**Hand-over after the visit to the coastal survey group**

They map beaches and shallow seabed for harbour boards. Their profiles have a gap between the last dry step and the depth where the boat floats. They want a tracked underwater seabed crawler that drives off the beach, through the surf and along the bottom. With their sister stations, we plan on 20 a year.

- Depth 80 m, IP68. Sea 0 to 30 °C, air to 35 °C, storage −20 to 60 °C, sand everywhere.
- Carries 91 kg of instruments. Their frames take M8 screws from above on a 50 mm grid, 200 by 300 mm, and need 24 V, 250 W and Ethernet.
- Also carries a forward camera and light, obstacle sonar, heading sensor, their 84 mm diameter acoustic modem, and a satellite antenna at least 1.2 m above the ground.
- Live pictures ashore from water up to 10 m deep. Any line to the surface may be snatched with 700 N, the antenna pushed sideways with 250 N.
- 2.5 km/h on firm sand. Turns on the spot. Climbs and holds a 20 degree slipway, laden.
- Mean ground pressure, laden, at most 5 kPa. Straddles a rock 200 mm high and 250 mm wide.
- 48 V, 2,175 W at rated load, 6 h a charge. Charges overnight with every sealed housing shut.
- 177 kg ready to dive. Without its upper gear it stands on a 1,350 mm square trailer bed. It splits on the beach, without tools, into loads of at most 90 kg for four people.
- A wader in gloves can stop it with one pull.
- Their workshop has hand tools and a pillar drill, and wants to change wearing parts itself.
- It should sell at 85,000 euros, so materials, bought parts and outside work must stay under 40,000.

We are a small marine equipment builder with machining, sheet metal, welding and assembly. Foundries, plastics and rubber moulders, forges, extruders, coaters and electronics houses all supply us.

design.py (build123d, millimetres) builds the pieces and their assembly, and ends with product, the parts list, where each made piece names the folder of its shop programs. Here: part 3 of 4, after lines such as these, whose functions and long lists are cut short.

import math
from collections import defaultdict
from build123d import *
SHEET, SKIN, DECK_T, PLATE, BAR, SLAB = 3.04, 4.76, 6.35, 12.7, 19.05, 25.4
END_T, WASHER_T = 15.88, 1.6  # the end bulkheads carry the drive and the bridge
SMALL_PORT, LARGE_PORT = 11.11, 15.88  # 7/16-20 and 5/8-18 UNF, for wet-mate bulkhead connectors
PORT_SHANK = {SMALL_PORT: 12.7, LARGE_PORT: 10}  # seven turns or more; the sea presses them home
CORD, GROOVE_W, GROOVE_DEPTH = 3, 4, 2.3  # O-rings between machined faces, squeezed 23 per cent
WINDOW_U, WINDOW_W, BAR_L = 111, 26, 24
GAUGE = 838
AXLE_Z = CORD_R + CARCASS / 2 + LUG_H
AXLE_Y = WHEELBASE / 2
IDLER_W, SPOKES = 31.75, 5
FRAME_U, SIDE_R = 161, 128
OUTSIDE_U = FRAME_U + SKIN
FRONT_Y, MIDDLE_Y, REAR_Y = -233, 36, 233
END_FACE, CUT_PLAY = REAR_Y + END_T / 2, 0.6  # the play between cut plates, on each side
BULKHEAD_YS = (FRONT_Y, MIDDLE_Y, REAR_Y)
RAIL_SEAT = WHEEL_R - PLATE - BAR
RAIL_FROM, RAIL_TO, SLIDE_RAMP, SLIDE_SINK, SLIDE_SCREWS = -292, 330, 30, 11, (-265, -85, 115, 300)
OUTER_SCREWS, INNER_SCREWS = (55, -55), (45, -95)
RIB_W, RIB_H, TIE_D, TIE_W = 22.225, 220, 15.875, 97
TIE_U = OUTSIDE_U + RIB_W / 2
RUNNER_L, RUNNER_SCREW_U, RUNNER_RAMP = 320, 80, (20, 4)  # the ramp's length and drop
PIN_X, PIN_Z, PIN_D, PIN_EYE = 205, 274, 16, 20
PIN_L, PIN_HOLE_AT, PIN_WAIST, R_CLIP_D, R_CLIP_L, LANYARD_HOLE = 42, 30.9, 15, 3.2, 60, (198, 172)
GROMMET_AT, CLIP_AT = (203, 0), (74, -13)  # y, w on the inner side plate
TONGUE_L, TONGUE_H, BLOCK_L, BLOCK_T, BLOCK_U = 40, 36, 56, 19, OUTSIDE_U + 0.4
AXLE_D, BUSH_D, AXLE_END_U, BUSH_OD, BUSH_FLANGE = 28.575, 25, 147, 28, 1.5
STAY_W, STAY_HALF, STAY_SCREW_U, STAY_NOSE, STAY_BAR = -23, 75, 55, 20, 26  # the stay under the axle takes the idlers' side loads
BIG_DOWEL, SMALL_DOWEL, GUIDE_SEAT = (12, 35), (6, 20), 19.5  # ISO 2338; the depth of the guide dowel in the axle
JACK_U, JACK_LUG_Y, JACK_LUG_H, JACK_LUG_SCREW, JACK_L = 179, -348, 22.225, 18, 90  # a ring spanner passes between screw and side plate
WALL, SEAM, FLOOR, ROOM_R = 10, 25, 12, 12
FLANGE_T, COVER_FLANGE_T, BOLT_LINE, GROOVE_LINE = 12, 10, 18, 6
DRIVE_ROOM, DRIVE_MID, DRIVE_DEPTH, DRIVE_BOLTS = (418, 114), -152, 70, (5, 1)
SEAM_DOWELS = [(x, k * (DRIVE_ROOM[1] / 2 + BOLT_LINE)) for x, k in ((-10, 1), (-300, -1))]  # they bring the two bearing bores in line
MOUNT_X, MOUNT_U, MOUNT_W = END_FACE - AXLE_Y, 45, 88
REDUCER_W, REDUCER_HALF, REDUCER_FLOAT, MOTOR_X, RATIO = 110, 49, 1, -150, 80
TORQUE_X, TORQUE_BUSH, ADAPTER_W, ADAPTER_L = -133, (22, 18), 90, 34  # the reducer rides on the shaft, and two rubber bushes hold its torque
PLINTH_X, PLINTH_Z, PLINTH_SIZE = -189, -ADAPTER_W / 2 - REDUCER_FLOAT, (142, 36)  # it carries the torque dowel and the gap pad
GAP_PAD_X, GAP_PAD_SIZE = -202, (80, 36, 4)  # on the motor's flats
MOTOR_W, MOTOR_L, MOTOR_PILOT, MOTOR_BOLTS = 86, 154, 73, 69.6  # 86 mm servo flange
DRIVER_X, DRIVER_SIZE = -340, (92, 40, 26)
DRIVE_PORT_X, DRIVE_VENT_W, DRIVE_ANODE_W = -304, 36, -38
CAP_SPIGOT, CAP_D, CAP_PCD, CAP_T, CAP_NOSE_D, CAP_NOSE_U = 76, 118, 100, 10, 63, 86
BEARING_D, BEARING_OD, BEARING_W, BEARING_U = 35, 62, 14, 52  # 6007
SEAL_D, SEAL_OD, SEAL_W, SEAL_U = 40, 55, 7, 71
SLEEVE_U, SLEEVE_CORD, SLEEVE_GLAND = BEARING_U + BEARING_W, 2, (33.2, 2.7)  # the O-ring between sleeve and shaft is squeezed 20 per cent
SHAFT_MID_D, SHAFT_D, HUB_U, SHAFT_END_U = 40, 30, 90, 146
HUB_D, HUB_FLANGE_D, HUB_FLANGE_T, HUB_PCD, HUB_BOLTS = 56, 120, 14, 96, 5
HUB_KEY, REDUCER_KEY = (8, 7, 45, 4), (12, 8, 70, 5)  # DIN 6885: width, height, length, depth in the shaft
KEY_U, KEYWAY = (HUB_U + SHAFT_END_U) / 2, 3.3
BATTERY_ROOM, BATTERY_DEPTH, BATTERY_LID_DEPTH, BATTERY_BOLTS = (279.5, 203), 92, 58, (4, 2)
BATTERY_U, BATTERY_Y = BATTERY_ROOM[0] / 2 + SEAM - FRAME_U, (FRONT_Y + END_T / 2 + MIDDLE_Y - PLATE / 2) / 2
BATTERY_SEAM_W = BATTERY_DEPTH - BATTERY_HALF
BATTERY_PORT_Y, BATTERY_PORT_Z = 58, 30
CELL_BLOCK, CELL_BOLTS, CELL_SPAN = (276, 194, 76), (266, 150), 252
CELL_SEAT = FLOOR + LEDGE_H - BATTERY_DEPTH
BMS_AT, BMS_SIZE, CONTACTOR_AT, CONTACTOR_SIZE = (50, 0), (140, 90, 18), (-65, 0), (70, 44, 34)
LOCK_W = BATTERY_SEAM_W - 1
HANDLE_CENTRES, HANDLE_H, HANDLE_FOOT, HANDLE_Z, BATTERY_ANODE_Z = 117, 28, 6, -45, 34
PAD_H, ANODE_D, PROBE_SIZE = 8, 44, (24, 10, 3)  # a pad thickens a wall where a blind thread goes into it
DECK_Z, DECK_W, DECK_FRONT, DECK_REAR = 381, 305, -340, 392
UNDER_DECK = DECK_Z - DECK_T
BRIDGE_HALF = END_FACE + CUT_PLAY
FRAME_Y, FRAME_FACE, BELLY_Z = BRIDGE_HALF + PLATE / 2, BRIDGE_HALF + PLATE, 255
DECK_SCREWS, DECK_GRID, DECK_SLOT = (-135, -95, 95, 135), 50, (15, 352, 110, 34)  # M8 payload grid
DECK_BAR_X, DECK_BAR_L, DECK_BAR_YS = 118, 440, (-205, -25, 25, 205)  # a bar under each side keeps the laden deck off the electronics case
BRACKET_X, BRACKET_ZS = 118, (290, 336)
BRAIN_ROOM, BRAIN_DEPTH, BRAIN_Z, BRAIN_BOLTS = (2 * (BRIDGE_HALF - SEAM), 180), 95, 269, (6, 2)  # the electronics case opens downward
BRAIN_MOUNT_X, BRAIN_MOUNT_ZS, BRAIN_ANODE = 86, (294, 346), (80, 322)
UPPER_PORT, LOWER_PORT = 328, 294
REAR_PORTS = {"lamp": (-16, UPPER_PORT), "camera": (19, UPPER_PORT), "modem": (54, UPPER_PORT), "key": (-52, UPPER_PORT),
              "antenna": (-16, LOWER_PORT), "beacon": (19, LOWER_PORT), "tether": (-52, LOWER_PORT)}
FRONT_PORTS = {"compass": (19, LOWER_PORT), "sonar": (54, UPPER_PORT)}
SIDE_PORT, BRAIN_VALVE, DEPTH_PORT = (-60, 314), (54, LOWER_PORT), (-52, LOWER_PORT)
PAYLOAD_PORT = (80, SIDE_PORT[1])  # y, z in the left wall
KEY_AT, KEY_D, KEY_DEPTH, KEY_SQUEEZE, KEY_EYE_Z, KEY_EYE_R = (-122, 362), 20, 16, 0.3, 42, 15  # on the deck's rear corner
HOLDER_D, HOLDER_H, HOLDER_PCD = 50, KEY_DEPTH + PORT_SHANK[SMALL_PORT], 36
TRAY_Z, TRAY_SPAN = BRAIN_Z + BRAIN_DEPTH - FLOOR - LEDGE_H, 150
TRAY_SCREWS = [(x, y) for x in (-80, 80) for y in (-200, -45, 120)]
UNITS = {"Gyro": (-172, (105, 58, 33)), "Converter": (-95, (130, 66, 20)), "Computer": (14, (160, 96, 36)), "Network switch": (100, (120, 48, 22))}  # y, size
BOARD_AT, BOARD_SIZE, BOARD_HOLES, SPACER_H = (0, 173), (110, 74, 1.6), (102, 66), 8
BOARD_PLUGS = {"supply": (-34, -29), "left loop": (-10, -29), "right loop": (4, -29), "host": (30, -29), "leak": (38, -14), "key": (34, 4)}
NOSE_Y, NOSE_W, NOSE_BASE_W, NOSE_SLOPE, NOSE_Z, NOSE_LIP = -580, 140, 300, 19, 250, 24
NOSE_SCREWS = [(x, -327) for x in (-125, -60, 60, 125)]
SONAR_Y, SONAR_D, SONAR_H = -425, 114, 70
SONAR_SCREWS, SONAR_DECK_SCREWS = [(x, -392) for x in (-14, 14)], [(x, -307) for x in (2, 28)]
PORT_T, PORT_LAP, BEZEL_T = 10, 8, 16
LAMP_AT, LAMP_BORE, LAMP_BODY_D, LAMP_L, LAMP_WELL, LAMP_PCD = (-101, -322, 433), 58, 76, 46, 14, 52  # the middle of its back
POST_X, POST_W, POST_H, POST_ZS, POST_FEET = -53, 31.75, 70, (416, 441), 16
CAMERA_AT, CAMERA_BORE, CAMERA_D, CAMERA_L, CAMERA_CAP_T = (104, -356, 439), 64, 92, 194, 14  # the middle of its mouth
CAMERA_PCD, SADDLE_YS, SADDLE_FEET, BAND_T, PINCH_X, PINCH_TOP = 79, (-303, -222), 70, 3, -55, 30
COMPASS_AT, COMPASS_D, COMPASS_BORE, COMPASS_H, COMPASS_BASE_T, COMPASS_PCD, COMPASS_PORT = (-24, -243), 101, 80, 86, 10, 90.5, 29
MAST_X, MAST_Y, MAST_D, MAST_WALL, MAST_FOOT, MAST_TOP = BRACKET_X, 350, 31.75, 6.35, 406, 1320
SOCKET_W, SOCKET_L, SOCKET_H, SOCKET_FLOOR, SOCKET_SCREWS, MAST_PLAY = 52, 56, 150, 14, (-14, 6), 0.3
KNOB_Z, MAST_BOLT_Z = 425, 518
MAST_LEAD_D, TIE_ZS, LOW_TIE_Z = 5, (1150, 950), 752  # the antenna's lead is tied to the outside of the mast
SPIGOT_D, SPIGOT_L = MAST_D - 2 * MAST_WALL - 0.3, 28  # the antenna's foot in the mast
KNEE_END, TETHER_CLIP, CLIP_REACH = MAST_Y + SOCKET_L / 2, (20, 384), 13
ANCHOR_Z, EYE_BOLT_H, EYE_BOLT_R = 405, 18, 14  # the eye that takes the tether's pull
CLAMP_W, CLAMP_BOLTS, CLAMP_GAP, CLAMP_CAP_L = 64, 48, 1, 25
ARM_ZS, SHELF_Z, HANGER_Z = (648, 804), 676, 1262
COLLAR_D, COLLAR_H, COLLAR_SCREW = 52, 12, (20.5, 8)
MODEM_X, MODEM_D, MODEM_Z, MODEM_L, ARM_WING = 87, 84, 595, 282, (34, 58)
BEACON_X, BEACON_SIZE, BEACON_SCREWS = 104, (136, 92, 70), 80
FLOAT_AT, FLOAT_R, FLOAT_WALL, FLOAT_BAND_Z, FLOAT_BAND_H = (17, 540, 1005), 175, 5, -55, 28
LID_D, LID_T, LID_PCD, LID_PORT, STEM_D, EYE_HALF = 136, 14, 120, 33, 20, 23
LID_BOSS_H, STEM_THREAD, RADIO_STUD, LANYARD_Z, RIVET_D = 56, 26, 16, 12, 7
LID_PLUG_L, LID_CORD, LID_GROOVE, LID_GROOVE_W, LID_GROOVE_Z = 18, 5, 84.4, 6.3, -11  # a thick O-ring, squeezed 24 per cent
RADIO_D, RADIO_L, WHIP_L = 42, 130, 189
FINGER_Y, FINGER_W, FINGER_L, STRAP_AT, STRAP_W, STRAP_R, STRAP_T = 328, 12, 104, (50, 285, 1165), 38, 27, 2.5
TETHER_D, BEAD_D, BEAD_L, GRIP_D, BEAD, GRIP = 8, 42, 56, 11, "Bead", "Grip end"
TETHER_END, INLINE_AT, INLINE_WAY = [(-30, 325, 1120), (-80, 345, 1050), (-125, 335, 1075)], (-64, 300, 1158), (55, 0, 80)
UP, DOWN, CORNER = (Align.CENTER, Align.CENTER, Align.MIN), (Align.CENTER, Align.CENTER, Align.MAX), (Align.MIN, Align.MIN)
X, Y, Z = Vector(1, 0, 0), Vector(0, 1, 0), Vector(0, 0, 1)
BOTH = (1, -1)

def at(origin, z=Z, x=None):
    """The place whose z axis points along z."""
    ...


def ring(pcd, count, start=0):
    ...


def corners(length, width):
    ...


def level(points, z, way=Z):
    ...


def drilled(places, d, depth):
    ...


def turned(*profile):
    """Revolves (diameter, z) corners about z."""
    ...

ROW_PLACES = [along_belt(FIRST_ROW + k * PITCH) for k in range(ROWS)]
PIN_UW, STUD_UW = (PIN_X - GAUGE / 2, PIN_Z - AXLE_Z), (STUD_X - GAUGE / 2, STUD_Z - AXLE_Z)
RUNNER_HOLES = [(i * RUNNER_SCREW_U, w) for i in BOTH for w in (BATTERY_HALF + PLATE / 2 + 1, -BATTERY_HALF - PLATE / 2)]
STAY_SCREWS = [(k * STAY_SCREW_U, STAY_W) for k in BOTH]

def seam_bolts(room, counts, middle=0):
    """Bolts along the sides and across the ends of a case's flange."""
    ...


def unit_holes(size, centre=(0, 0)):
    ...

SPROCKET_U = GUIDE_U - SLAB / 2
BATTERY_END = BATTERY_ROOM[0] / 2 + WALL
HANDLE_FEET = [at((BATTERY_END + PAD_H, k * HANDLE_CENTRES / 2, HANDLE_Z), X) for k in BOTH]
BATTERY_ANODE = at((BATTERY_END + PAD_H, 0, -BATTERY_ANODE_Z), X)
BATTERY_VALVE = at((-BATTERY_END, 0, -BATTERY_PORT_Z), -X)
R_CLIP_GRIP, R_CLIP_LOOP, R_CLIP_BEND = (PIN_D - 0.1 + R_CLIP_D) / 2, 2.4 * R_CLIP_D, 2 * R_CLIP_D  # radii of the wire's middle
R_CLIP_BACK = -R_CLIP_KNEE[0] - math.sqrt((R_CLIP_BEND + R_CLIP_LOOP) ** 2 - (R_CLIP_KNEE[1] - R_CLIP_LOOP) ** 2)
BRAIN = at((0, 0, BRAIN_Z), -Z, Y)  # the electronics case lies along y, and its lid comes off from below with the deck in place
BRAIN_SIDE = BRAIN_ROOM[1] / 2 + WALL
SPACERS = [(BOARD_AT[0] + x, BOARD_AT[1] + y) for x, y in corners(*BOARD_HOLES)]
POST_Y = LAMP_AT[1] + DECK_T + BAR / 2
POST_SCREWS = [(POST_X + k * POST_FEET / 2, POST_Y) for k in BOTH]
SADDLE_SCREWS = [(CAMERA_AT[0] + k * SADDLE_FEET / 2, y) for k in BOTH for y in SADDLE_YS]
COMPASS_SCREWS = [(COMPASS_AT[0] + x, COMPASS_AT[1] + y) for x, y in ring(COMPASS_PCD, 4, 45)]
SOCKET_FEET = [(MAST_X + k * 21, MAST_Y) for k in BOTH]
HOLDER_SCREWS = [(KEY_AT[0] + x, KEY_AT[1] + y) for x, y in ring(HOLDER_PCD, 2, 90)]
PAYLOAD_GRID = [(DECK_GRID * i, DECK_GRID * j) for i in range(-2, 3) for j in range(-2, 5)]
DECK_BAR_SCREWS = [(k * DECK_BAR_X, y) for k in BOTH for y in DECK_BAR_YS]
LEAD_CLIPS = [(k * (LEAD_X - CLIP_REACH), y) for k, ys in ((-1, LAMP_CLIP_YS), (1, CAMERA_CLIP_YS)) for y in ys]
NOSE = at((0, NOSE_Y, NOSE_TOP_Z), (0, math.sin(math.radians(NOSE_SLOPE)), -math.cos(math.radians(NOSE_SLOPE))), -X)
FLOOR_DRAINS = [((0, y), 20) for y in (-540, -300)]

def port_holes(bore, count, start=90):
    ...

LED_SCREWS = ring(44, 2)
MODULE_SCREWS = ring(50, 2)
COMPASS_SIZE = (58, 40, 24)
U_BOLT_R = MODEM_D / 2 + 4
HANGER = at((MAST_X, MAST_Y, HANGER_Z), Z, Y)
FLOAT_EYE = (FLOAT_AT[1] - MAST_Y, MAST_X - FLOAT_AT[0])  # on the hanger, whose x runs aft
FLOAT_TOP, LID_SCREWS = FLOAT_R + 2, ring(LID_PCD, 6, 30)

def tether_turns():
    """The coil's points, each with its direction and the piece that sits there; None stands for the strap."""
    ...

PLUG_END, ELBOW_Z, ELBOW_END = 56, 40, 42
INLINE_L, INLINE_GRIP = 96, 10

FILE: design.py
def make_inline_connector():
    with BuildPart() as pair:
        turned((0, INLINE_GRIP), (TETHER_D, INLINE_GRIP), (TETHER_D, 0), (11, 0), (16, 18), (16, 34), (20, 34), (20, 62), (16, 62), (16, 80), (8, INLINE_L), (0, INLINE_L))
    return pair.part


def make_grommet():
    with BuildPart() as grommet:
        t = SKIN / 2
        turned((31, -t - 4), (34, -t - 4), (36.4, -t), (35, -t), (35, t), (40, t), (40, t + 2), (33, t + 2), (31, t + 1))
    return grommet.part


def make_drain_grommet():
    """Its flange is below z = 0."""
    d = FLOOR_DRAINS[0][1]
    with BuildPart() as grommet:
        turned((d - 6, -3), (d + 8, -3), (d + 12, 0), (d, 0), (d, SHEET), (d + 1.4, SHEET), (d - 2, SHEET + 3), (d - 6, SHEET + 3))
    return grommet.part


def make_p_clip(d):
    """Its screw is at the origin; the cable runs along y."""
    with BuildPart() as clip:
        with BuildSketch(Plane.XZ):
            with Locations((CLIP_REACH, d / 2 + 2)):
                Circle(d / 2 + 2)
            with Locations((-6, 0)):
                Rectangle(CLIP_REACH + 6, 2, align=CORNER)
            with Locations((CLIP_REACH, d / 2 + 2)):
                Circle(d / 2, mode=Mode.SUBTRACT)
        extrude(amount=6, both=True)
        drilled([Pos(0, 0, 2)], 5.3, 2)
    return clip.part


# ---------------------------------------------------------------- Assembly

PLACES, BODIES, JOINS = defaultdict(list), defaultdict(list), []
HERE, FLIP = Location(), Rot(180, 0, 0)
SIDES = {"left": 1, "right": -1}


class Stage:
    """A sub-assembly. It notes each copy's place and the step that puts it there; on the robot's right both are mirrored."""
    count = 0

    def __init__(self, name, frame=HERE, side=1):
        Stage.count += 1
        self.name, self.frame, self.side, self.steps = f"{name} {Stage.count}", frame, side, []

    def within(self, name, place=HERE):
        return Stage(name, self.frame * place, self.side)

    def point(self, p):
        p = (self.frame * Pos(p)).position
        return Vector(self.side * p.X, p.Y, p.Z)

    def way(self, v):
        return self.point(v) - self.point((0, 0, 0))

    def copy(self, piece, place=HERE, body=None, even="y"):
        """even: the piece's own axis that a mirror image reverses."""
        own = Plane(place)
        x, z = (self.way(v) * (self.side if even == axis else 1) for v, axis in ((own.x_dir, "x"), (own.z_dir, "z")))
        PLACES[piece].append(at(self.point(own.origin), z, x))
        name = f"{piece}-{len(PLACES[piece])}"
        BODIES[body or "frame"].append(name)
        return name

    def step(self, names, way=None, travel=60, **how):
        self.steps.append({"put": names, **({"from": [round(c, 5) for c in self.way(way)], "travel": travel} if way else {}), **how})

    def put(self, piece, place=HERE, way=None, travel=60, body=None, even="y"):
        """One copy. It comes along its own z axis unless a way is given."""
        name = self.copy(piece, place, body, even)
        self.step([name], (way or Plane(place).z_dir) if self.steps else None, travel)
        return name

    def many(self, piece, places, travel=None, body=None, way=None):
        """Copies that come along their own z axes, one step for each direction."""
        ways, names = defaultdict(list), [self.copy(piece, place, body) for place in places]
        for name, place in zip(names, places):
            ways[tuple(round(c, 5) + 0 for c in way or Plane(place).z_dir)].append(name)
        for direction, batch in ways.items():
            self.step(batch, Vector(direction), travel or 30)
        return names

    def screws(self, kind, d, length, places, body=None):
        return self.many(f"{kind} M{d}x{length}", places, length + 2, body)

    def washered(self, kind, d, length, places, body=None):
        self.many(f"Washer M{d}", places, body=body)
        self.screws(kind, d, length, [place * Pos(0, 0, WASHER_T) for place in places], body)

    def fit(self, stage, way=None, travel=60, **how):
        self.steps.append({"group": stage.name, "steps": stage.steps})
        self.step(["@" + stage.name], way, travel, **how)

    def sockets(self, size, places):
        return self.many(f"{size} socket", places, 14)

    def plugs(self, size, places, sockets):
        JOINS.extend([plug, socket, "press"] for plug, socket in zip(self.many(f"{size} plug", places, 18), sockets))  # pushed on, then locked by a screwed sleeve

    def probe(self, case, place):
        JOINS.append([self.put("Leak probe", place, travel=10), case, "glue"])

    def anode(self, place, length):
        """Its seat and its thread are left bare, and its screw goes in without threadlocker, so that it is bonded to the case."""
        self.put("Anode", place)
        self.screws(CAP, 6, length, [place * Pos(0, 0, 6)])

    def unit(self, piece, size, place):
        self.put(piece, place)
        self.screws(CAP, 4, 10, [place * p for p in level(unit_holes(size), 4)])


CAP, BUTTON, FLAT, HEX, SET = "Cap screw", "Button screw", "Countersunk screw", "Hexagon bolt", "Set screw"
DRIVE = at((0, AXLE_Y, 0), X, Y)
BATTERY = Pos(BATTERY_U, BATTERY_Y, BATTERY_SEAM_W)
MOTOR = at((MOTOR_X, 0, 0), X, Y)
DRIVE_PORT, DRIVE_PROBE = at((DRIVE_PORT_X, 0, -DRIVE_DEPTH), -Z, X), at((-325, -DRIVE_ROOM[1] / 2, -16), Y, X)
BATTERY_PORTS = [at((-BATTERY_END, k * BATTERY_PORT_Y, BATTERY_PORT_Z), -X, tail) for k, tail in ((1, Y), (-1, Z))]
BATTERY_PROBE = at((75, -BATTERY_ROOM[1] / 2, FLOOR - BATTERY_DEPTH + 10), Y, X)
BRAIN_SIDE_PORTS = [at((k * BRAIN_SIDE, *SIDE_PORT), k * X, -Y) for k in BOTH]
BRAIN_PORTS = [at((x, k * BRIDGE_HALF, z), k * Y, Z) for k, ports in ((1, REAR_PORTS), (-1, FRONT_PORTS)) for x, z in ports.values()]
TRAY = at((0, 0, TRAY_Z), -Z, -X)  # it hangs under the case's top
BRAIN_PROBE = at((BRAIN_ROOM[1] / 2, BOARD_AT[1], TRAY_Z - BRAIN_Z - 7), -X, Y)  # from the tray
HOLDER = Pos(*KEY_AT, DECK_Z)
KEY = HOLDER * Pos(0, 0, HOLDER_H - KEY_DEPTH)
PIN_SEAT = REAR_Y - END_T / 2
LAMP, CAMERA = at(LAMP_AT, -Y, X), at(CAMERA_AT, -Y, X)
COMPASS, MAST, FLOAT_LID = Pos(*COMPASS_AT, DECK_Z), Pos(MAST_X, MAST_Y, 0), Pos(FLOAT_AT) * Pos(0, 0, FLOAT_TOP)
ANCHOR = at((MAST_X, MAST_Y + SOCKET_L / 2, ANCHOR_Z), Y, X)
SEATED = CORD / 2 - GROOVE_DEPTH  # an O-ring's middle, just below the face of its groove


def gearmotor(drive, side):
    """Motor and reducer on the shaft. The bearings are pressed on last, by their inner rings."""
    unit, shaft = drive.within("gearmotor"), f"{side} drive"
    reducer = unit.copy("Reducer")
    unit.step([reducer, unit.copy("Reducer output", body=shaft), unit.copy("Reducer input", MOTOR, f"{side} motor")])
    unit.step([unit.copy("Motor", MOTOR), unit.copy("Motor rotor", MOTOR, f"{side} motor")], -X, 40)
    unit.screws(CAP, 6, 25, [MOTOR * p for p in level(corners(MOTOR_BOLTS, MOTOR_BOLTS), -10, -Z)])
    JOINS.extend([bush, reducer, "press"] for bush in unit.many("Torque bush", [at((TORQUE_X, 0, k * ADAPTER_W / 2), k * Z) for k in BOTH], 20))
    keyed = unit.within("keyed shaft")
    spindle = keyed.put("Drive shaft", body=shaft)
    keyed.put("Reducer key", at((SHAFT_MID_D / 2 - REDUCER_KEY[3], 0, 0), X, Z), travel=10, body=shaft)
    unit.fit(keyed, Z, 220)
    for end in (HERE, FLIP):
        rings = [unit.copy("Bearing outer ring", end * Pos(0, 0, BEARING_U)), unit.copy("Bearing inner ring", end * Pos(0, 0, BEARING_U), shaft)]
        unit.step(rings, Plane(end).z_dir, 100)
        JOINS.append([rings[1], spindle, "press"])
    return unit


def drive_unit(pontoon, side):
    """All that has wires is in the case, and is plugged together before the cover goes on. With it comes its socket."""
    drive, shaft = pontoon.within("drive", DRIVE), f"{side} drive"
    torque_pin, pad = Pos(TORQUE_X, 0, TORQUE_BUSH[1] - ADAPTER_W / 2 - BIG_DOWEL[1]), Pos(GAP_PAD_X, 0, PLINTH_Z)
    case = drive.put("Drive case")
    dowels = drive.many("Seam dowel", level([(x, SIDES[side] * w) for x, w in SEAM_DOWELS], 1 - FLANGE_T)) + [drive.put("Dowel", torque_pin)]
    JOINS.extend([dowel, case, "press"] for dowel in dowels)
    socket = drive.sockets("Power", [DRIVE_PORT])
    drive.unit("Motor controller", DRIVER_SIZE, at((DRIVER_X, 0, FLOOR - DRIVE_DEPTH), Z, Y))
    drive.probe(case, DRIVE_PROBE)
    JOINS.append([drive.put("Gap pad", pad), case, "glue"])
    drive.fit(gearmotor(drive, side), Z, 160)
    drive.put("Drive O-ring", Pos(0, 0, SEATED), travel=160)
    cover = drive.within("drive cover", FLIP)
    half = cover.put("Drive cover")
    JOINS.append([cover.put("Dowel", torque_pin), half, "press"])
    JOINS.append([cover.put("Gap pad", pad), half, "glue"])
    drive.fit(cover, Z, 160)
    drive.screws(CAP, 6, 20, level(seam_bolts(DRIVE_ROOM, DRIVE_BOLTS, DRIVE_MID), COVER_FLANGE_T))
    for end in (HERE, FLIP):
        cap = drive.within("bearing cap", end)
        housing = cap.put("Bearing cap")
        cap.put("Cap O-ring", Pos(0, 0, 60 + GROOVE_W / 2), -Z, 15)
        drive.fit(cap, Plane(end).z_dir, 100)
        drive.screws(CAP, 6, 20, [end * p for p in level(ring(CAP_PCD, 6), DRIVE_DEPTH + CAP_T)])
        drive.put("Seal sleeve", end, travel=85, body=shaft)
        drive.put("Sleeve O-ring", end * Pos(0, 0, HUB_U - SLEEVE_GLAND[1] / 2), travel=62, body=shaft)
        JOINS.extend([drive.put("Shaft seal", end * Pos(0, 0, SEAL_U + k * SEAL_W), travel=80), housing, "press"] for k in range(2))
    return drive, socket

def sprockets(pontoon, side):
    shaft = f"{side} drive"
    for end in (DRIVE, DRIVE * FLIP):
        pontoon.put("Hub key", end * at((SHAFT_D / 2 - HUB_KEY[3], 0, KEY_U), X, Z), travel=10, body=shaft)
        wheel = pontoon.within("sprocket", end)
        hub = wheel.put("Hub", body=shaft)
        JOINS.append([wheel.put("V-ring", Pos(0, 0, DRIVE_DEPTH + CAP_T), -Z, 10, shaft), hub, "press"])
        wheel.put("Sprocket", Pos(0, 0, SPROCKET_U), travel=30, body=shaft)
        wheel.many("Sprocket sleeve", level(ring(HUB_PCD, HUB_BOLTS), SPROCKET_U), body=shaft)
        wheel.washered(BUTTON, 8, 40, level(ring(HUB_PCD, HUB_BOLTS), SPROCKET_U + SLAB), shaft)
        pontoon.fit(wheel, Plane(end).z_dir, 70)
        pontoon.put("Hub washer", end * Pos(0, 0, SHAFT_END_U + 1), travel=15, body=shaft)
        pontoon.screws(HEX, 12, 25, [end * Pos(0, 0, SHAFT_END_U + 6)], shaft)


def track_frame(pontoon):
    across = lambda y: at((0, y, 0), -Y, X)
    pontoon.put("Rear bulkhead", across(REAR_Y), -Y, 210, even="z")
    pontoon.screws(CAP, 10, 30, [at((u, REAR_Y - END_T / 2, w), -Y) for u, w in corners(2 * MOUNT_U, 2 * MOUNT_W)])
    seats = [at((i * WINDOW_U, 0, j * RAIL_SEAT), j * Z, Y) for j in BOTH for i in BOTH]
    pontoon.many("Rail", seats)
    pontoon.screws(FLAT, 6, 25, [seat * Pos(REAR_Y, 0, PLATE) for seat in seats])
    for piece, y, t, toward in (("Middle bulkhead", MIDDLE_Y, PLATE, -1), ("Front bulkhead", FRONT_Y, END_T, 1)):
        wall = pontoon.within("bulkhead")
        wall.put(piece, across(y), even="z")
        runners = [at((0, y + toward * t / 2, w), toward * Y, X) for _, w in RUNNER_HOLES[:2]]
        wall.many("Battery runner", runners)
        wall.many("Runner sleeve", [runner * Pos(k * RUNNER_SCREW_U, 0, 0) for runner in runners for k in BOTH], 35)
        wall.washered(CAP, 6, 40, [runner * Pos(k * RUNNER_SCREW_U, 0, IDLER_W) for runner in runners for k in BOTH])
        pontoon.fit(wall, -Y, y - RAIL_FROM + 50)
        pontoon.screws(FLAT, 6, 25, [seat * Pos(y, 0, PLATE) for seat in seats])
    pontoon.many("Slide", [seat * Pos(0, 0, PLATE) for seat in seats])
    pontoon.many("Slide sleeve", [seat * Pos(y, 0, PLATE) for seat in seats for y in SLIDE_SCREWS])
    pontoon.washered(CAP, 6, 20, [seat * Pos(y, 0, PLATE + BAR - SLIDE_SINK) for seat in seats for y in SLIDE_SCREWS])


def side_wall(pontoon, side, k):
    """A side plate with its tension block and jack screw: k is 1 outside, -1 inside."""
    wall, jack = pontoon.within("side plate"), f"{side} {'outer' if k > 0 else 'inner'} jack"
    plate = wall.put("Outer side plate" if k > 0 else "Inner side plate", at((k * (FRAME_U + SKIN / 2), 0, 0), X, Y), even="z")
    wall.put("Jack lug", at((k * OUTSIDE_U, JACK_LUG_Y, 0), k * X, Y))
    wall.screws(BUTTON, 8, 16, [at((k * FRAME_U, JACK_LUG_Y, j * JACK_LUG_SCREW), -k * X) for j in BOTH])
    if k < 0:
        JOINS.append([wall.put("Grommet", at((-FRAME_U - SKIN / 2, *GROMMET_AT), -X), travel=10), plate, "snap"])
        wall.put("Power cable clip", at((-OUTSIDE_U, *CLIP_AT), -X, Z))
        wall.screws(BUTTON, 5, 8, [at((-OUTSIDE_U - 2, *CLIP_AT), -X)])
    pontoon.fit(wall, k * X, 100)
    pontoon.put("Tension block", at((k * BLOCK_U, -AXLE_Y, 0), k * X, Y), travel=45, body=f"{side} tensioner")
    screw = pontoon.within("jack screw")
    screw.put(f"{HEX} M10x{JACK_L}", at((k * JACK_U, BLOCK_L / 2 - AXLE_Y + JACK_L, 0), Y), body=jack)
    screw.put("Nut M10", at((k * JACK_U, JACK_LUG_Y + SLAB / 2, 0), Y), -Y, 80, body=jack)
    pontoon.fit(screw, Y, 70)


def idlers(pontoon, side):
    axle = pontoon.within("idler axle", at((0, -AXLE_Y, 0), X, -Z))
    bar = axle.put("Idler axle", body=f"{side} tensioner")
    JOINS.append([axle.put("Dowel", at((AXLE_D / 2 - GUIDE_SEAT, 0, 0), X), travel=25, body=f"{side} tensioner"), bar, "press"])
    for k, name in ((1, "outer"), (-1, "inner")):
        wheel, body = axle.within("idler", Pos(0, 0, k * WINDOW_U)), f"{side} {name} idler"
        disc = wheel.put("Idler", body=body)
        JOINS.extend([bush, disc, "press"] for bush in wheel.many("Idler bush", [at((0, 0, j * IDLER_W / 2), j * Z) for j in BOTH], 20, body))
        axle.fit(wheel, k * Z, 60)
    return axle


def guard(pontoon):
    """The three ribs and two rods that shield the outer side."""
    frame = pontoon.within("guard")
    frame.put("Middle rib", at((TIE_U, MIDDLE_Y, 0), -Y, X), even="z")
    frame.many("Tie rod", [at((TIE_U, 0, k * TIE_W), Y) for k in BOTH], 220)
    for y in (FRONT_Y, REAR_Y):
        out = Y * math.copysign(1, y)
        frame.put("End rib", at((TIE_U, y, 0), -Y, X), out, even="z")
        frame.screws(CAP, 8, 25, [at(Vector(TIE_U, y, k * TIE_W) + out * PLATE / 2, out) for k in BOTH])
    return frame


def battery(pontoon):
    pack = pontoon.within("battery", BATTERY)
    pack.probe(pack.put("Battery case"), BATTERY_PROBE)
    pack.put("Battery handle", at((BATTERY_END + PAD_H, 0, HANDLE_Z), X, Y))
    pack.screws(CAP, 6, 16, [foot * Pos(0, 0, HANDLE_FOOT) for foot in HANDLE_FEET])
    pack.put("Cell block", Pos(0, 0, CELL_SEAT), travel=90)
    pack.screws(CAP, 4, 10, level(corners(*CELL_BOLTS), CELL_SEAT + 4))
    pack.put("Battery O-ring", Pos(0, 0, SEATED), travel=10)
    lid = pack.within("battery lid", FLIP)
    lid.put("Battery lid")
    for piece, size, centre in (("Battery protection", BMS_SIZE, BMS_AT), ("Contactor", CONTACTOR_SIZE, CONTACTOR_AT)):
        lid.unit(piece, size, Pos(*centre, FLOOR - BATTERY_LID_DEPTH))
    inlet = at((BATTERY_END, -pack.side * BATTERY_PORT_Y, -BATTERY_PORT_Z), X, Y)
    *sockets, charger = lid.sockets("Power", [FLIP * port for port in BATTERY_PORTS] + [inlet])
    lid.put("Relief valve", BATTERY_VALVE, travel=12)
    pack.fit(lid, Z, 20)
    pack.screws(CAP, 6, 20, level(seam_bolts(BATTERY_ROOM, BATTERY_BOLTS), COVER_FLANGE_T))
    pack.anode(FLIP * BATTERY_ANODE, 16)
    JOINS.append([pack.put("Blanking plug", FLIP * inlet, travel=18), charger, "press"])
    return pack, sockets


def pontoon_of(side):
    pontoon = Stage(f"{side} pontoon", Pos(GAUGE / 2, 0, AXLE_Z), SIDES[side])
    drive, socket = drive_unit(pontoon, side)
    pontoon.fit(drive)
    sprockets(pontoon, side)
    track_frame(pontoon)
    pontoon.plugs("Power", [DRIVE * DRIVE_PORT], socket)
    vent, anode = (DRIVE * at((DRIVE_PORT_X, SIDES[side] * w, -DRIVE_DEPTH), -Z) for w in (DRIVE_VENT_W, DRIVE_ANODE_W))
    pontoon.put("Vent plug", vent, travel=12)
    pontoon.anode(anode, 12)
    axle_screw = lambda k: pontoon.screws(CAP, 10, 45, [at((k * (BLOCK_U + BLOCK_T - 11), -AXLE_Y, 0), k * X)], f"{side} tensioner")
    side_wall(pontoon, side, -1)
    pontoon.screws(BUTTON, 6, 20, [at((-OUTSIDE_U, y, w), -X) for y in BULKHEAD_YS for w in INNER_SCREWS])
    pontoon.fit(idlers(pontoon, side), X, 320)
    axle_screw(-1)
    pontoon.put("Idler stay", Pos(0, 0, STAY_W), -Z, 140, even="x")
    pontoon.screws(CAP, 8, 35, [at((u, FRONT_Y + END_T / 2, w), Y) for u, w in STAY_SCREWS])
    side_wall(pontoon, side, 1)
    axle_screw(1)
    pontoon.fit(guard(pontoon), X, 30)
    pontoon.screws(BUTTON, 6, 40, [at((OUTSIDE_U + RIB_W, y, w), X) for y in BULKHEAD_YS for w in OUTER_SCREWS])
    pontoon.many("Hook stud", [at((STUD_UW[0], k * END_FACE, STUD_UW[1]), k * Y) for k in BOTH], 20)
    pack, sockets = battery(pontoon)
    pontoon.fit(pack, X, 340)
    pontoon.put("Lock rod", at((TIE_U, (FRONT_Y + MIDDLE_Y) / 2, LOCK_W), Y), X, 30)
    pontoon.screws(CAP, 8, 25, [at((TIE_U, FRONT_Y - PLATE / 2, LOCK_W), -Y), at((TIE_U, MIDDLE_Y + PLATE / 2, LOCK_W), Y)])
    pontoon.plugs("Power", [BATTERY * port for port in BATTERY_PORTS], sockets)
    clips = [pontoon.copy("Belt clip", Pos(k * WINDOW_U, 0, 0) * place) for k in BOTH for place in ROW_PLACES]
    belt = pontoon.copy("Belt", even="x")
    pontoon.step([belt, *clips], X, 400)  # it is worked on with the idler drawn back, and then tensioned to 0.8 kN
    JOINS.extend([clip, belt, "crimp"] for clip in clips)
    return pontoon


def electronics():
    box = Stage("electronics")
    case = box.put("Electronics case", BRAIN)
    tray = box.within("tray", TRAY)
    tray.put("Tray")
    for piece, (y, size) in UNITS.items():
        tray.unit(piece, size, Pos(0, y, DECK_T))
    tray.many("Spacer", level(SPACERS, DECK_T))
    tray.put("Interface board", Pos(*BOARD_AT, DECK_T + SPACER_H))
    tray.screws(CAP, 3, 6, level(SPACERS, DECK_T + SPACER_H + BOARD_SIZE[2]))
    box.fit(tray, -Z, 90)
    box.screws(CAP, 4, 12, [TRAY * p for p in level(TRAY_SCREWS, DECK_T)])
    outlet = at((BRAIN_SIDE, *PAYLOAD_PORT), X, Y)
    signal, (*power, payload) = box.sockets("Signal", BRAIN_PORTS), box.sockets("Power", BRAIN_SIDE_PORTS + [outlet])
    JOINS.append([box.put("Blanking plug", outlet, travel=18), payload, "press"])
    box.put("Relief valve", at((BRAIN_VALVE[0], BRIDGE_HALF, BRAIN_VALVE[1]), Y), travel=12)
    box.put("Depth sensor", at((DEPTH_PORT[0], -BRIDGE_HALF, DEPTH_PORT[1]), -Y), travel=14)
    box.probe(case, TRAY * BRAIN_PROBE)
    box.anode(at((-BRAIN_SIDE - PAD_H, *BRAIN_ANODE), -X), 16)
    box.put("Electronics O-ring", BRAIN * Pos(0, 0, SEATED), travel=10)
    box.put("Electronics lid", BRAIN)
    box.screws(CAP, 6, 25, [BRAIN * p for p in level(seam_bolts(BRAIN_ROOM, BRAIN_BOLTS), PLATE)])
    return box, signal, power


def port(stage, name, bore, screws, z):
    """The O-ring, glass and bezel on the mouth of a housing."""
    stage.put(f"{name} O-ring", Pos(0, 0, z + SEATED), travel=10)
    stage.put(f"{name} glass", Pos(0, 0, z))
    stage.put(f"{name} bezel", Pos(0, 0, z))
    stage.screws(CAP, 4, 20, level(port_holes(bore, screws), z + BEZEL_T - 4))


def connector(stage, place):
    stage.plugs("Signal", [place], stage.sockets("Signal", [place]))


def lamp():
    stage, floor = Stage("lamp", LAMP), LAMP_L - LAMP_WELL
    stage.put("Lamp body")
    connector(stage, FLIP)
    module, emitters = stage.copy("LED module", Pos(0, 0, floor)), [stage.copy("LED emitter", p) for p in level(ring(26, 3, 90), floor + 9)]
    stage.step([module, *emitters], Z, 20)
    JOINS.extend([emitter, module, "glue"] for emitter in emitters)
    stage.screws(CAP, 3, 10, level(LED_SCREWS, floor + 5))
    port(stage, "Lamp", LAMP_BORE, 4, LAMP_L)
    stage.put("Lamp plate", Pos(0, 0, -DECK_T), -Z)
    stage.screws(CAP, 5, 16, level(ring(LAMP_PCD, 3, 60), -DECK_T, -Z))
    return stage


def camera():
    stage = Stage("camera", CAMERA)
    tube = stage.put("Camera tube")
    port(stage, "Camera", CAMERA_BORE, 6, 0)
    cap = stage.within("camera cap", Pos(0, 0, -CAMERA_L))
    cap.put("Camera cap")
    cap.put("Camera cap O-ring", Pos(0, 0, 5 + GROOVE_W / 2), travel=12)
    connector(cap, at((0, 0, -CAMERA_CAP_T), -Z))
    cap.put("Camera module", Pos(0, 0, 14))
    cap.screws(CAP, 3, 10, level(MODULE_SCREWS, 19))
    stage.fit(cap, -Z, 200)
    stage.screws(CAP, 4, 20, level(ring(CAMERA_PCD, 4, 45), -CAMERA_L - CAMERA_CAP_T, -Z))
    return stage, tube


def deck():
    stage, below = Stage("deck"), lambda points: level(points, UNDER_DECK, -Z)
    plate = stage.put("Deck", Pos(0, 0, UNDER_DECK))
    JOINS.extend([nut, plate, "press"] for nut in stage.many("Deck nut", level(PAYLOAD_GRID, UNDER_DECK), 10, way=-Z))
    stage.many("Deck bar", [Pos(k * DECK_BAR_X, 0, UNDER_DECK) for k in BOTH], way=-Z)
    stage.screws(FLAT, 6, 20, level(DECK_BAR_SCREWS, DECK_Z))
    stage.many("Lead clip", [at((x, y, DECK_Z), Z, X * x) for x, y in LEAD_CLIPS])
    stage.put("Tether clip", at((*TETHER_CLIP, UNDER_DECK), -Z, Y))
    stage.screws(BUTTON, 5, 8, level(LEAD_CLIPS, DECK_Z + 2) + level([TETHER_CLIP], UNDER_DECK - 2, -Z))
    holder = stage.within("key holder", HOLDER)
    holder.put("Key holder")
    holder.put("Key switch", FLIP, travel=14)
    stage.fit(holder, Z, 30)
    stage.screws(CAP, 5, 16, below(HOLDER_SCREWS))
    stage.put("Lamp post", Pos(POST_X, POST_Y, DECK_Z))
    stage.screws(CAP, 6, 20, below(POST_SCREWS))
    stage.many("Camera clamp", [at((CAMERA_AT[0], y, DECK_Z), -Y, X) for y in SADDLE_YS], way=Z)
    stage.put("Mast socket", MAST * Pos(0, 0, DECK_Z))
    stage.screws(CAP, 6, 16, below(SADDLE_SCREWS + SOCKET_FEET))
    stage.put("Washer M8", ANCHOR)
    stage.put("Eye bolt", ANCHOR * Pos(0, 0, WASHER_T))
    compass = stage.within("compass", COMPASS)
    compass.put("Compass base")
    compass.put("Compass O-ring", Pos(0, 0, COMPASS_BASE_T + 5 + GROOVE_W / 2), travel=12)
    connector(compass, at((0, -COMPASS_PORT, 0), -Z))
    compass.unit("Heading unit", COMPASS_SIZE, Pos(0, 0, COMPASS_BASE_T + 14))
    compass.put("Compass cover", Pos(0, 0, COMPASS_BASE_T))
    stage.fit(compass, Z, 70)
    stage.screws(CAP, 4, 25, below(COMPASS_SCREWS))
    return stage


def bridge():
    """The middle section, and its two power sockets."""
    stage = Stage("bridge")
    box, signal, power = electronics()
    stage.fit(box)
    for k in BOTH:
        stage.put("Cross frame", at((0, k * FRAME_Y, 0), -Y, X), k * Y, 30)
        stage.screws(CAP, 8, 25, [at((i * BRAIN_MOUNT_X, k * FRAME_FACE, z), k * Y) for i in BOTH for z in BRAIN_MOUNT_ZS])
    stage.plugs("Signal", BRAIN_PORTS, signal)
    nose = Stage("nose")
    shell, floor = nose.put("Nose shell", NOSE), nose.put("Nose floor", Pos(0, 0, NOSE_Z), Y, 90)
    JOINS.extend([[shell, floor, "weld"], [nose.put("Drain grommet", Pos(*FLOOR_DRAINS[0][0], NOSE_Z), -Z, 10), floor, "snap"]])
    stage.fit(nose, -Y, 70)
    tabs = [(k * BRACKET_X, z) for k in BOTH for z in BRACKET_ZS]
    stage.screws(CAP, 6, 25, [at((x, -BRIDGE_HALF, z), Y) for x, z in tabs])
    stage.many("Lock nut M6", [at((x, -FRAME_FACE - SHEET, z), -Y) for x, z in tabs], 12)
    stage.put("Mast knee", at((MAST_X, FRAME_FACE, 0), X, Y), Y)
    stage.screws(CAP, 6, 25, [at((MAST_X, BRIDGE_HALF, z), -Y) for z in BRACKET_ZS])
    stage.fit(deck(), Z, 70)
    stage.screws(FLAT, 6, 20, level([(x, k * FRAME_Y) for x in DECK_SCREWS for k in BOTH] + NOSE_SCREWS, DECK_Z))
    stage.many("Lock nut M6", level(NOSE_SCREWS, UNDER_DECK - SHEET, -Z), 14)
    stage.screws(CAP, 8, 35, level([(MAST_X, MAST_Y + y) for y in SOCKET_SCREWS], DECK_Z + SOCKET_FLOOR))
    sonar = Stage("sonar")
    sonar.put("Sonar", Pos(0, SONAR_Y, DECK_Z))
    sonar.put("Sonar bracket", Pos(0, 0, DECK_Z))
    sonar.screws(CAP, 6, 16, level(SONAR_SCREWS, DECK_Z + DECK_T))
    stage.fit(sonar, Z, 80)
    stage.screws(CAP, 6, 20, level(SONAR_DECK_SCREWS, DECK_Z + DECK_T))
    stage.many("Lock nut M6", level(SONAR_DECK_SCREWS, UNDER_DECK, -Z), 10)
    stage.fit(lamp(), Z, 100)
    stage.screws(CAP, 5, 16, [at((POST_X + POST_W / 2 - 9, LAMP_AT[1], z), -Y) for z in POST_ZS])
    housing, tube = camera()
    stage.fit(housing, -Y, 280)
    JOINS.extend([f"Camera clamp-{n}", tube, "clamp"] for n in (1, 2))
    stage.screws(CAP, 5, 25, level([(CAMERA_AT[0] + PINCH_X, y) for y in SADDLE_YS], DECK_Z + PINCH_TOP))
    return stage, power


def mast():
    stage = Stage("mast", MAST)
    tube = stage.put("Mast")

    def collar(z):
        place = at((0, 0, z), Z, -Y)
        JOINS.append([stage.put("Collar", place, travel=MAST_TOP - z + 5), tube, "clamp"])
        stage.screws(CAP, 5, 20, [place * at((*COLLAR_SCREW, COLLAR_H / 2), Y)])

    def clamp(piece, z, way):
        place = at((0, 0, z), Z, way)
        halves = [stage.put(piece, place, way), stage.put("Clamp cap", at((0, 0, z), Z, -way), -way)]
        stage.screws(CAP, 6, 40, [place * at((-CLAMP_CAP_L, k * CLAMP_BOLTS / 2, SLAB / 2), -X) for k in BOTH])
        JOINS.extend([half, tube, "clamp"] for half in halves)
        return halves[0]

    for z in (ARM_ZS[0] - COLLAR_H, SHELF_Z + SLAB, ARM_ZS[1] - COLLAR_H):
        collar(z)
    clamp("Shelf", SHELF_Z, -X)
    arms = [clamp("Modem arm", z, X) for z in ARM_ZS]
    clamp("Hanger", HANGER_Z, Y)
    modem = stage.put("Modem", Pos(MODEM_X, 0, MODEM_Z), X)
    bolts = stage.many("U-bolt", [Pos(MODEM_X, 0, z + SLAB / 2) for z in ARM_ZS], 120, way=X)
    JOINS.extend([name, modem, "clamp"] for name in arms + bolts)
    stage.many("Lock nut M8", [at((ARM_WING[0], k * U_BOLT_R, z + SLAB / 2), -X) for z in ARM_ZS for k in BOTH], 15)
    stage.put("Beacon", Pos(-BEACON_X, 0, SHELF_Z + PLATE))
    stage.screws(CAP, 6, 20, level([(k * BEACON_SCREWS / 2 - BEACON_X, 0) for k in BOTH], SHELF_Z, -Z))
    stage.put("Antenna", Pos(0, 0, MAST_TOP), travel=35)
    stage.screws(SET, 5, 6, [at((0, SPIGOT_D / 2 + 6, MAST_TOP - SPIGOT_L / 2), Y)])
    ties = [stage.copy("Cable tie", place) for place in [Pos(0, 0, z) for z in TIE_ZS] + [at((0, 0, LOW_TIE_Z), Z, Y)]]
    stage.step(ties, in_place="tied")
    JOINS.extend([tie, tube, "tie"] for tie in ties)
    return stage


def radio_float():
    stage = Stage("float", FLOAT_LID)
    shell = stage.put("Float", Pos(0, 0, -FLOAT_TOP))
    JOINS.extend([nut, shell, "crimp"] for nut in stage.many("Rivet nut", level(LID_SCREWS, 0)))
    lid = stage.within("float lid")
    lid.put("Float lid")
    lid.put("Float O-ring", Pos(0, 0, LID_GROOVE_Z), -Z, 12)
    lid.put("Float stem", Pos(0, 0, LID_BOSS_H), travel=30)
    connector(lid, Pos(LID_PORT, 0, LID_T))
    lid.put("Radio", Pos(0, 0, -LID_PLUG_L), -Z, 20)
    stage.fit(lid, Z, LID_PLUG_L + RADIO_L + WHIP_L + 5)
    stage.screws(CAP, 5, 30, level(LID_SCREWS, LID_T))
    return stage


def crawler():
    robot = Stage("crawler")
    middle, power = bridge()
    robot.steps += middle.steps
    for side, k in SIDES.items():
        robot.fit(pontoon_of(side), path=[[0, 0, -40], [k * 120, 0, 0]])
        pins = robot.many("Section pin", [at((k * PIN_X, j * PIN_SEAT, PIN_Z), -j * Y, Z) for j in BOTH], PIN_L + 2)
        clips = robot.many("R-clip", [at((k * PIN_X, j * (PIN_SEAT + PIN_HOLE_AT), PIN_Z), -k * Y, -Z) for j in BOTH], 36, way=Z)
        JOINS.extend([clip, pin, "snap"] for clip, pin in zip(clips, pins))
    robot.plugs("Power", BRAIN_SIDE_PORTS, power)
    robot.fit(mast(), -Y, 60)
    robot.screws(CAP, 8, 50, [at((MAST_X + SOCKET_W / 2, MAST_Y, MAST_BOLT_Z), X)])
    robot.put("Mast knob", at((MAST_X + SOCKET_W / 2, MAST_Y, KNOB_Z), X))
    robot.fit(radio_float(), -Z, 30)
    robot.put("Float knob", HANGER * at((FLOAT_EYE[0], FLOAT_EYE[1] + EYE_HALF, PLATE / 2), Y), travel=35)
    tether, strap = robot.copy("Tether"), robot.copy("Strap", at(STRAP_AT, X, Y))
    beads, grips = ([robot.copy(piece, at(p, way)) for p, way, there in tether_turns() if there == piece] for piece in (BEAD, GRIP))
    for names, how in (([strap], "tied"), ([tether], "wound"), (beads + grips, "threaded")):
        robot.step(names, in_place=how)
    inline = robot.put("Inline connector", at(INLINE_AT, INLINE_WAY), travel=15)
    JOINS.extend([[strap, "Hanger-1", "tie"], ["Tether clip-1", tether, "clamp"], *[[bead, tether, "press"] for bead in beads]])
    JOINS.extend([sleeve, tether, "press"] for sleeve in grips)  # shrunk on over a mesh that tightens as it is pulled
    JOINS.append([inline, tether, "crimp"])  # its contacts are crimped and its body is moulded on over the braid
    key = Stage("key", KEY)
    magnet, grip = key.put("Magnet"), key.put("Magnet key")
    robot.fit(key, Z, 40)
    JOINS.extend([[grip, magnet, "overmould"], [grip, "Key holder-1", "press"]])
    return robot


# ---------------------------------------------------------------- Cables

def cable(d, finish, marks):
    return {"d": d, "finish": finish, "through": [["frame", [round(c, 2) for c in p], [round(c, 4) for c in Vector(way).normalized()]] for p, way in marks]}


def laid(d, finish, corner_points, stage=None, bend=3.2):
    """A cable along straight runs, bent at each corner to this many diameters."""
    points = [stage.point(p) if stage else Vector(p) for p in corner_points]
    ways = [(b - a).normalized() for a, b in zip(points, points[1:])]
    marks = [(points[0], ways[0])]
    for corner, before, after in zip(points[1:], ways, ways[1:]):
        reach = bend * d * math.tan(math.radians(before.get_angle(after)) / 2)
        marks += [(corner - before * reach, before), (corner + after * reach, after)]
    return cable(d, finish, marks + [(points[-1], ways[-1])])


BLACK, BLUE, GREEN, RED = "black rubber", "#1565d8 plastic", "#5fe03a plastic", "#d0452a plastic"


def drive_cables(drive):
    """Each lead rises in a loop, long enough to be plugged into the top of the controller."""
    stub, top, motor = PORT_SHANK[LARGE_PORT] - DRIVE_DEPTH, FLOOR - DRIVE_DEPTH + DRIVER_SIZE[2], MOTOR_X - MOTOR_L
    probe = (DRIVE_PROBE * Pos(0, -PROBE_SIZE[1] / 2, PROBE_SIZE[2] / 2)).position
    from_socket = [laid(d, finish, [(DRIVE_PORT_X + x, y, stub), (DRIVE_PORT_X + x, y, stub + 9), (motor - 8 + x, y, stub + 20), (motor - 8 + x, y, z), (DRIVER_X + 2 * x, y, z), (DRIVER_X + 2 * x, y, top)], drive)
                   for d, finish, x, y, z in ((4, RED, 0, 4.4, 6), (4, BLACK, 0, -4.4, 6), (3, BLUE, -3, 0, 0))]  # plus, minus, and CAN with the enable pair
    from_motor = [laid(d, finish, [(motor, y, 0), (DRIVER_X - 8, y, 0), (DRIVER_X - 8, y, top)], drive) for d, finish, y in ((6, RED, 22), (3, BLACK, -14), (4, BLUE, -24))]  # phases, brake, and encoder with thermistor
    return from_socket + from_motor + [laid(2, RED, [probe, probe + Z * 12, (DRIVER_X, -33, probe.Z + 12), (DRIVER_X, -33, top)], drive)]


def battery_cables(pack):
    cells, bms, z = CELL_SEAT + CELL_BLOCK[2], BATTERY_LID_DEPTH - FLOOR - BMS_SIZE[2] / 2, BATTERY_PORT_Z
    (near, far), side = (BMS_AT[0] + k * (BMS_SIZE[0] / 2 - 9.5) for k in (-1, 1)), BMS_SIZE[1] / 2
    switch, switch_end, switch_side = CONTACTOR_AT[0], CONTACTOR_AT[0] - 9.5 + CONTACTOR_SIZE[0] / 2, CONTACTOR_SIZE[1] / 2
    stub, y = BATTERY_END - PORT_SHANK[LARGE_PORT], BATTERY_PORT_Y
    probe = (BATTERY_PROBE * Pos(0, -PROBE_SIZE[1] / 2, PROBE_SIZE[2] / 2)).position
    cables = [laid(d, finish, [(x, k * 70, cells), (x, k * 70, bms), (x, k * side, bms)], pack) for d, finish, x, k in ((5, RED, 95, 1), (5, BLACK, 5, 1), (3, BLUE, 50, -1))]
    cables += [laid(d, finish, [(near, at_y, bms), (switch_end, at_y, bms)], pack) for d, finish, at_y in ((5, RED, 0), (2.5, BLUE, -12))]  # plus, and the coil
    for d, k in ((6, 1), (4, -1)):  # plus and minus, to the drive's socket and to the bridge's
        cables += [laid(d, RED, [(switch, k * switch_side, z - 3.5), (switch, k * y, z - 3.5), (-stub, k * y, z - 3.5)], pack),
                   laid(d, BLACK, [(near, k * 36, z + 3.5), (-60, k * 36, z + 3.5), (-105, k * y, z + 3.5), (-stub, k * y, z + 3.5)], pack)]
    for finish, h in ((RED, z - 2), (BLACK, z + 2)):  # from the charger's socket
        cables.append(laid(3, finish, [(stub, pack.side * y, h), (stub - 8, pack.side * y, h), (far + 8, pack.side * 36, h + 3), (far, pack.side * 36, h + 3)], pack))
    return cables + [
        laid(2.5, BLUE, [(switch - 15, switch_side, 18), (switch - 15, y + 5, 18), (-112, y + 5, 18), (-125, y + 5, z), (-stub, y + 5, z)], pack),  # the drive's enable
        laid(2.5, BLUE, [(10, -side, bms), (10, -y - 12, bms), (-105, -y - 12, bms), (-122, -y - 5, z), (-stub, -y - 5, z)], pack),  # the key's loop
        laid(2.5, BLUE, [(x, k * (y - 5), z) for x, k in ((-stub, 1), (-125, 1), (-125, -1), (-stub, -1))], pack),  # CAN
        laid(2, RED, [probe, (probe.X, probe.Y, bms), (probe.X, -side, bms)], pack)]


def pontoon_cables(k):
    pontoon = Stage("cables", Pos(GAUGE / 2, 0, AXLE_Z), k)
    to_drive, to_bridge = ((BATTERY * place * Pos(ELBOW_END, 0, ELBOW_Z)).position for place in BATTERY_PORTS)
    at_drive, clip_u = (DRIVE * DRIVE_PORT * Pos(ELBOW_END, 0, ELBOW_Z)).position, -OUTSIDE_U - 7
    bridge_end = (BRAIN_SIDE_PORTS[0] * Pos(ELBOW_END, 0, ELBOW_Z)).position - Vector(GAUGE / 2, 0, AXLE_Z)
    return [
        *battery_cables(pontoon.within("cables", BATTERY)), *drive_cables(pontoon.within("cables", DRIVE)),
        laid(10, BLACK, [to_drive, to_drive + Y * 20, (clip_u, CLIP_AT[0] - 25, 0), (clip_u, CLIP_AT[0] + 20, 0), (-196, 150, 0), (-196, GROMMET_AT[0] + 1, 0), (at_drive.X, GROMMET_AT[0] + 1, 0), at_drive], pontoon),
        laid(10, BLACK, [to_bridge, (to_bridge.X, to_bridge.Y, bridge_end.Z), (bridge_end.X, to_bridge.Y, bridge_end.Z), bridge_end], pontoon)]

def electronics_cables():
    """From the tray: z runs down from it, and x to the robot's right."""
    tray, end, wall = Stage("cables", TRAY), BRIDGE_HALF - PORT_SHANK[SMALL_PORT], BRAIN_SIDE - PORT_SHANK[LARGE_PORT]
    unit = lambda name, x, y: Vector(x, UNITS[name][0] + y, DECK_T + UNITS[name][1][2])
    plug = {name: Vector(BOARD_AT[0] + x, BOARD_AT[1] + y, DECK_T + SPACER_H + BOARD_SIZE[2] + 7) for name, (x, y) in BOARD_PLUGS.items()}
    side_y, side_z = SIDE_PORT[0], TRAY_Z - SIDE_PORT[1]

    def over(d, finish, a, b, z):
        return laid(d, finish, [a, (a.X, a.Y, z), (b.X, b.Y, z), b], tray)

    def from_port(port, k, to, z):
        """From a socket in the rear or the front wall, along this level."""
        start = Vector(-port[0], k * end, TRAY_Z - port[1])
        rise = [start - Y * k * 18, (to.X, k * (end - 34), z)] if abs(z - start.Z) > 1 else [start - Y * k * 18]
        return laid(3, BLUE, [start, *rise, (to.X, to.Y, z), to], tray)

    cables = [over(4, RED, unit("Converter", 0, 20), unit("Computer", 0, -36), 58),
              over(4, RED, unit("Converter", -24, 20), unit("Network switch", -24, -16), 58),
              over(3, RED, unit("Converter", 0, -20), unit("Gyro", 0, 0), 52),
              over(3, RED, unit("Converter", -36, 20), plug["supply"], 54),
              over(4, BLUE, unit("Gyro", 20, 0), unit("Computer", 20, -36), 65),
              over(4, BLUE, unit("Computer", 0, 36), unit("Network switch", 0, -16), 58),
              over(3, BLUE, unit("Computer", 30, 36), plug["host"], 54)]
    for k, loop in ((-1, plug["left loop"]), (1, plug["right loop"])):
        inlet, bus = unit("Converter", k * 30, 0), unit("Computer", k * 62, -30)
        cables += [laid(5, RED, [(k * wall, side_y, side_z), (k * 64, side_y, side_z), (k * 64, inlet.Y, inlet.Z + 19), inlet + Z * 19, inlet], tray, 3),
                   laid(2.5, BLACK, [loop, (loop.X, loop.Y, 72), (k * 80, side_y, 72), (k * 80, side_y, side_z + 5), (k * wall, side_y, side_z + 5)], tray),
                   laid(2.5, BLUE, [(k * wall, side_y + 5, side_z), (k * 74, side_y + 5, side_z), (k * 74, side_y + 5, 56), (bus.X, bus.Y, 56), bus], tray)]
    for d, finish, y, riser, z, to in ((4, RED, PAYLOAD_PORT[0], -70, 65, unit("Converter", -48, 20)), (2.5, BLUE, PAYLOAD_PORT[0] + 5, -74, 56, unit("Network switch", -42, -15))):
        cables.append(laid(d, finish, [(-wall, y, side_z), (riser, y, side_z), (riser, y, z), (to.X, to.Y, z), to], tray))  # the payload's supply and its network line
    for name, (x, z) in REAR_PORTS.items():
        if name == "key":
            cables.append(from_port((x, z), 1, plug[name], 42))
        else:
            cables.append(from_port((x, z), 1, unit("Network switch", max(-45, min(45, -x)), 16 if z == UPPER_PORT else 0), 44 if z == UPPER_PORT else TRAY_Z - z))
    cables += [from_port(port, -1, unit("Computer", -port[0], -40), TRAY_Z - LOWER_PORT) for port in (*FRONT_PORTS.values(), DEPTH_PORT)]
    probe = (BRAIN_PROBE * Pos(0, PROBE_SIZE[1] / 2, PROBE_SIZE[2] / 2)).position
    return cables + [over(2, RED, plug["leak"], probe, 34)]


def sensor_cables():
    """In the lamp, the camera, the heading unit's can and the float."""
    stub, floor = PORT_SHANK[SMALL_PORT], LAMP_L - LAMP_WELL
    return [
        laid(2, RED, [(0, 0, stub), (0, 0, floor - 7), (12, 0, floor - 7), (12, 12, floor - 7), (-6, 12, floor - 7), (-6, 12, floor)], Stage("cables", LAMP), 3),
        laid(4, BLUE, [(0, 0, stub - CAMERA_L - CAMERA_CAP_T), (0, 0, 64 - CAMERA_L)], Stage("cables", CAMERA)),
        laid(2, BLUE, [(0, -COMPASS_PORT, stub), (0, -COMPASS_PORT, COMPASS_BASE_T + 28), (0, -COMPASS_SIZE[1] / 2, COMPASS_BASE_T + 28)], Stage("cables", COMPASS)),
        laid(3, BLUE, [(LID_PORT, 0, LID_T - stub), (LID_PORT, 0, -60), (RADIO_D / 2, 0, -60)], Stage("cables", FLOAT_LID))]


def lanyards():
    """Two take the float's pull off the tether's plugs, one pulls the key, and four keep each pin and its clip on the bridge."""
    grip, along, _ = next(mark for mark in tether_turns() if mark[2] == GRIP)
    bail, eye = grip - along * (BEAD_L / 2 - 4) + Y * GRIP_D / 2, (ANCHOR * Pos(4, 0, WASHER_T + EYE_BOLT_H + EYE_BOLT_R)).position
    inline_eye, stem = Vector(INLINE_AT) + Vector(INLINE_WAY).normalized() * 24 + Y * 8, (FLOAT_LID * Pos(0, -7, LID_BOSS_H + LANYARD_Z)).position
    key, collar = (KEY * Pos(0, 0, KEY_EYE_Z + KEY_EYE_R + 4.5)).position, Vector(MAST_X - MAST_D / 2 - 1, MAST_Y, ARM_ZS[0] - COLLAR_H - 3)
    cords = [laid(3, RED, [bail, bail + Y * 20, eye + X * 20, eye]), laid(3, RED, [inline_eye, inline_eye + Y * 40, stem - Y * 25, stem]),
             cable(3, RED, [(key, Z), (key + Vector(35, 25, 8), (1, 0.4, -0.5)), ((-10, 402, 425), X), ((62, 402, 520), (0.4, 0, 1)), (collar, (0.5, -0.5, 1))])]
    x, z = LANYARD_HOLE
    for k in BOTH:
        for j in BOTH:
            loop, waist = (PIN_X + 2 * R_CLIP_LOOP + R_CLIP_D / 2, PIN_SEAT + PIN_HOLE_AT, PIN_Z - R_CLIP_BACK), (PIN_X, PIN_SEAT - 9, PIN_Z - PIN_WAIST / 2)
            run = [loop, (238, FRAME_FACE + 14, 270), (240, FRAME_FACE + 40, 190), (x, FRAME_FACE + 30, z), (x, BRIDGE_HALF - 40, z), (PIN_X, waist[1] - 30, 225), waist]
            cords.append(laid(2.5, RED, [(k * px, j * py, pz) for px, py, pz in run], bend=5))
    return cords
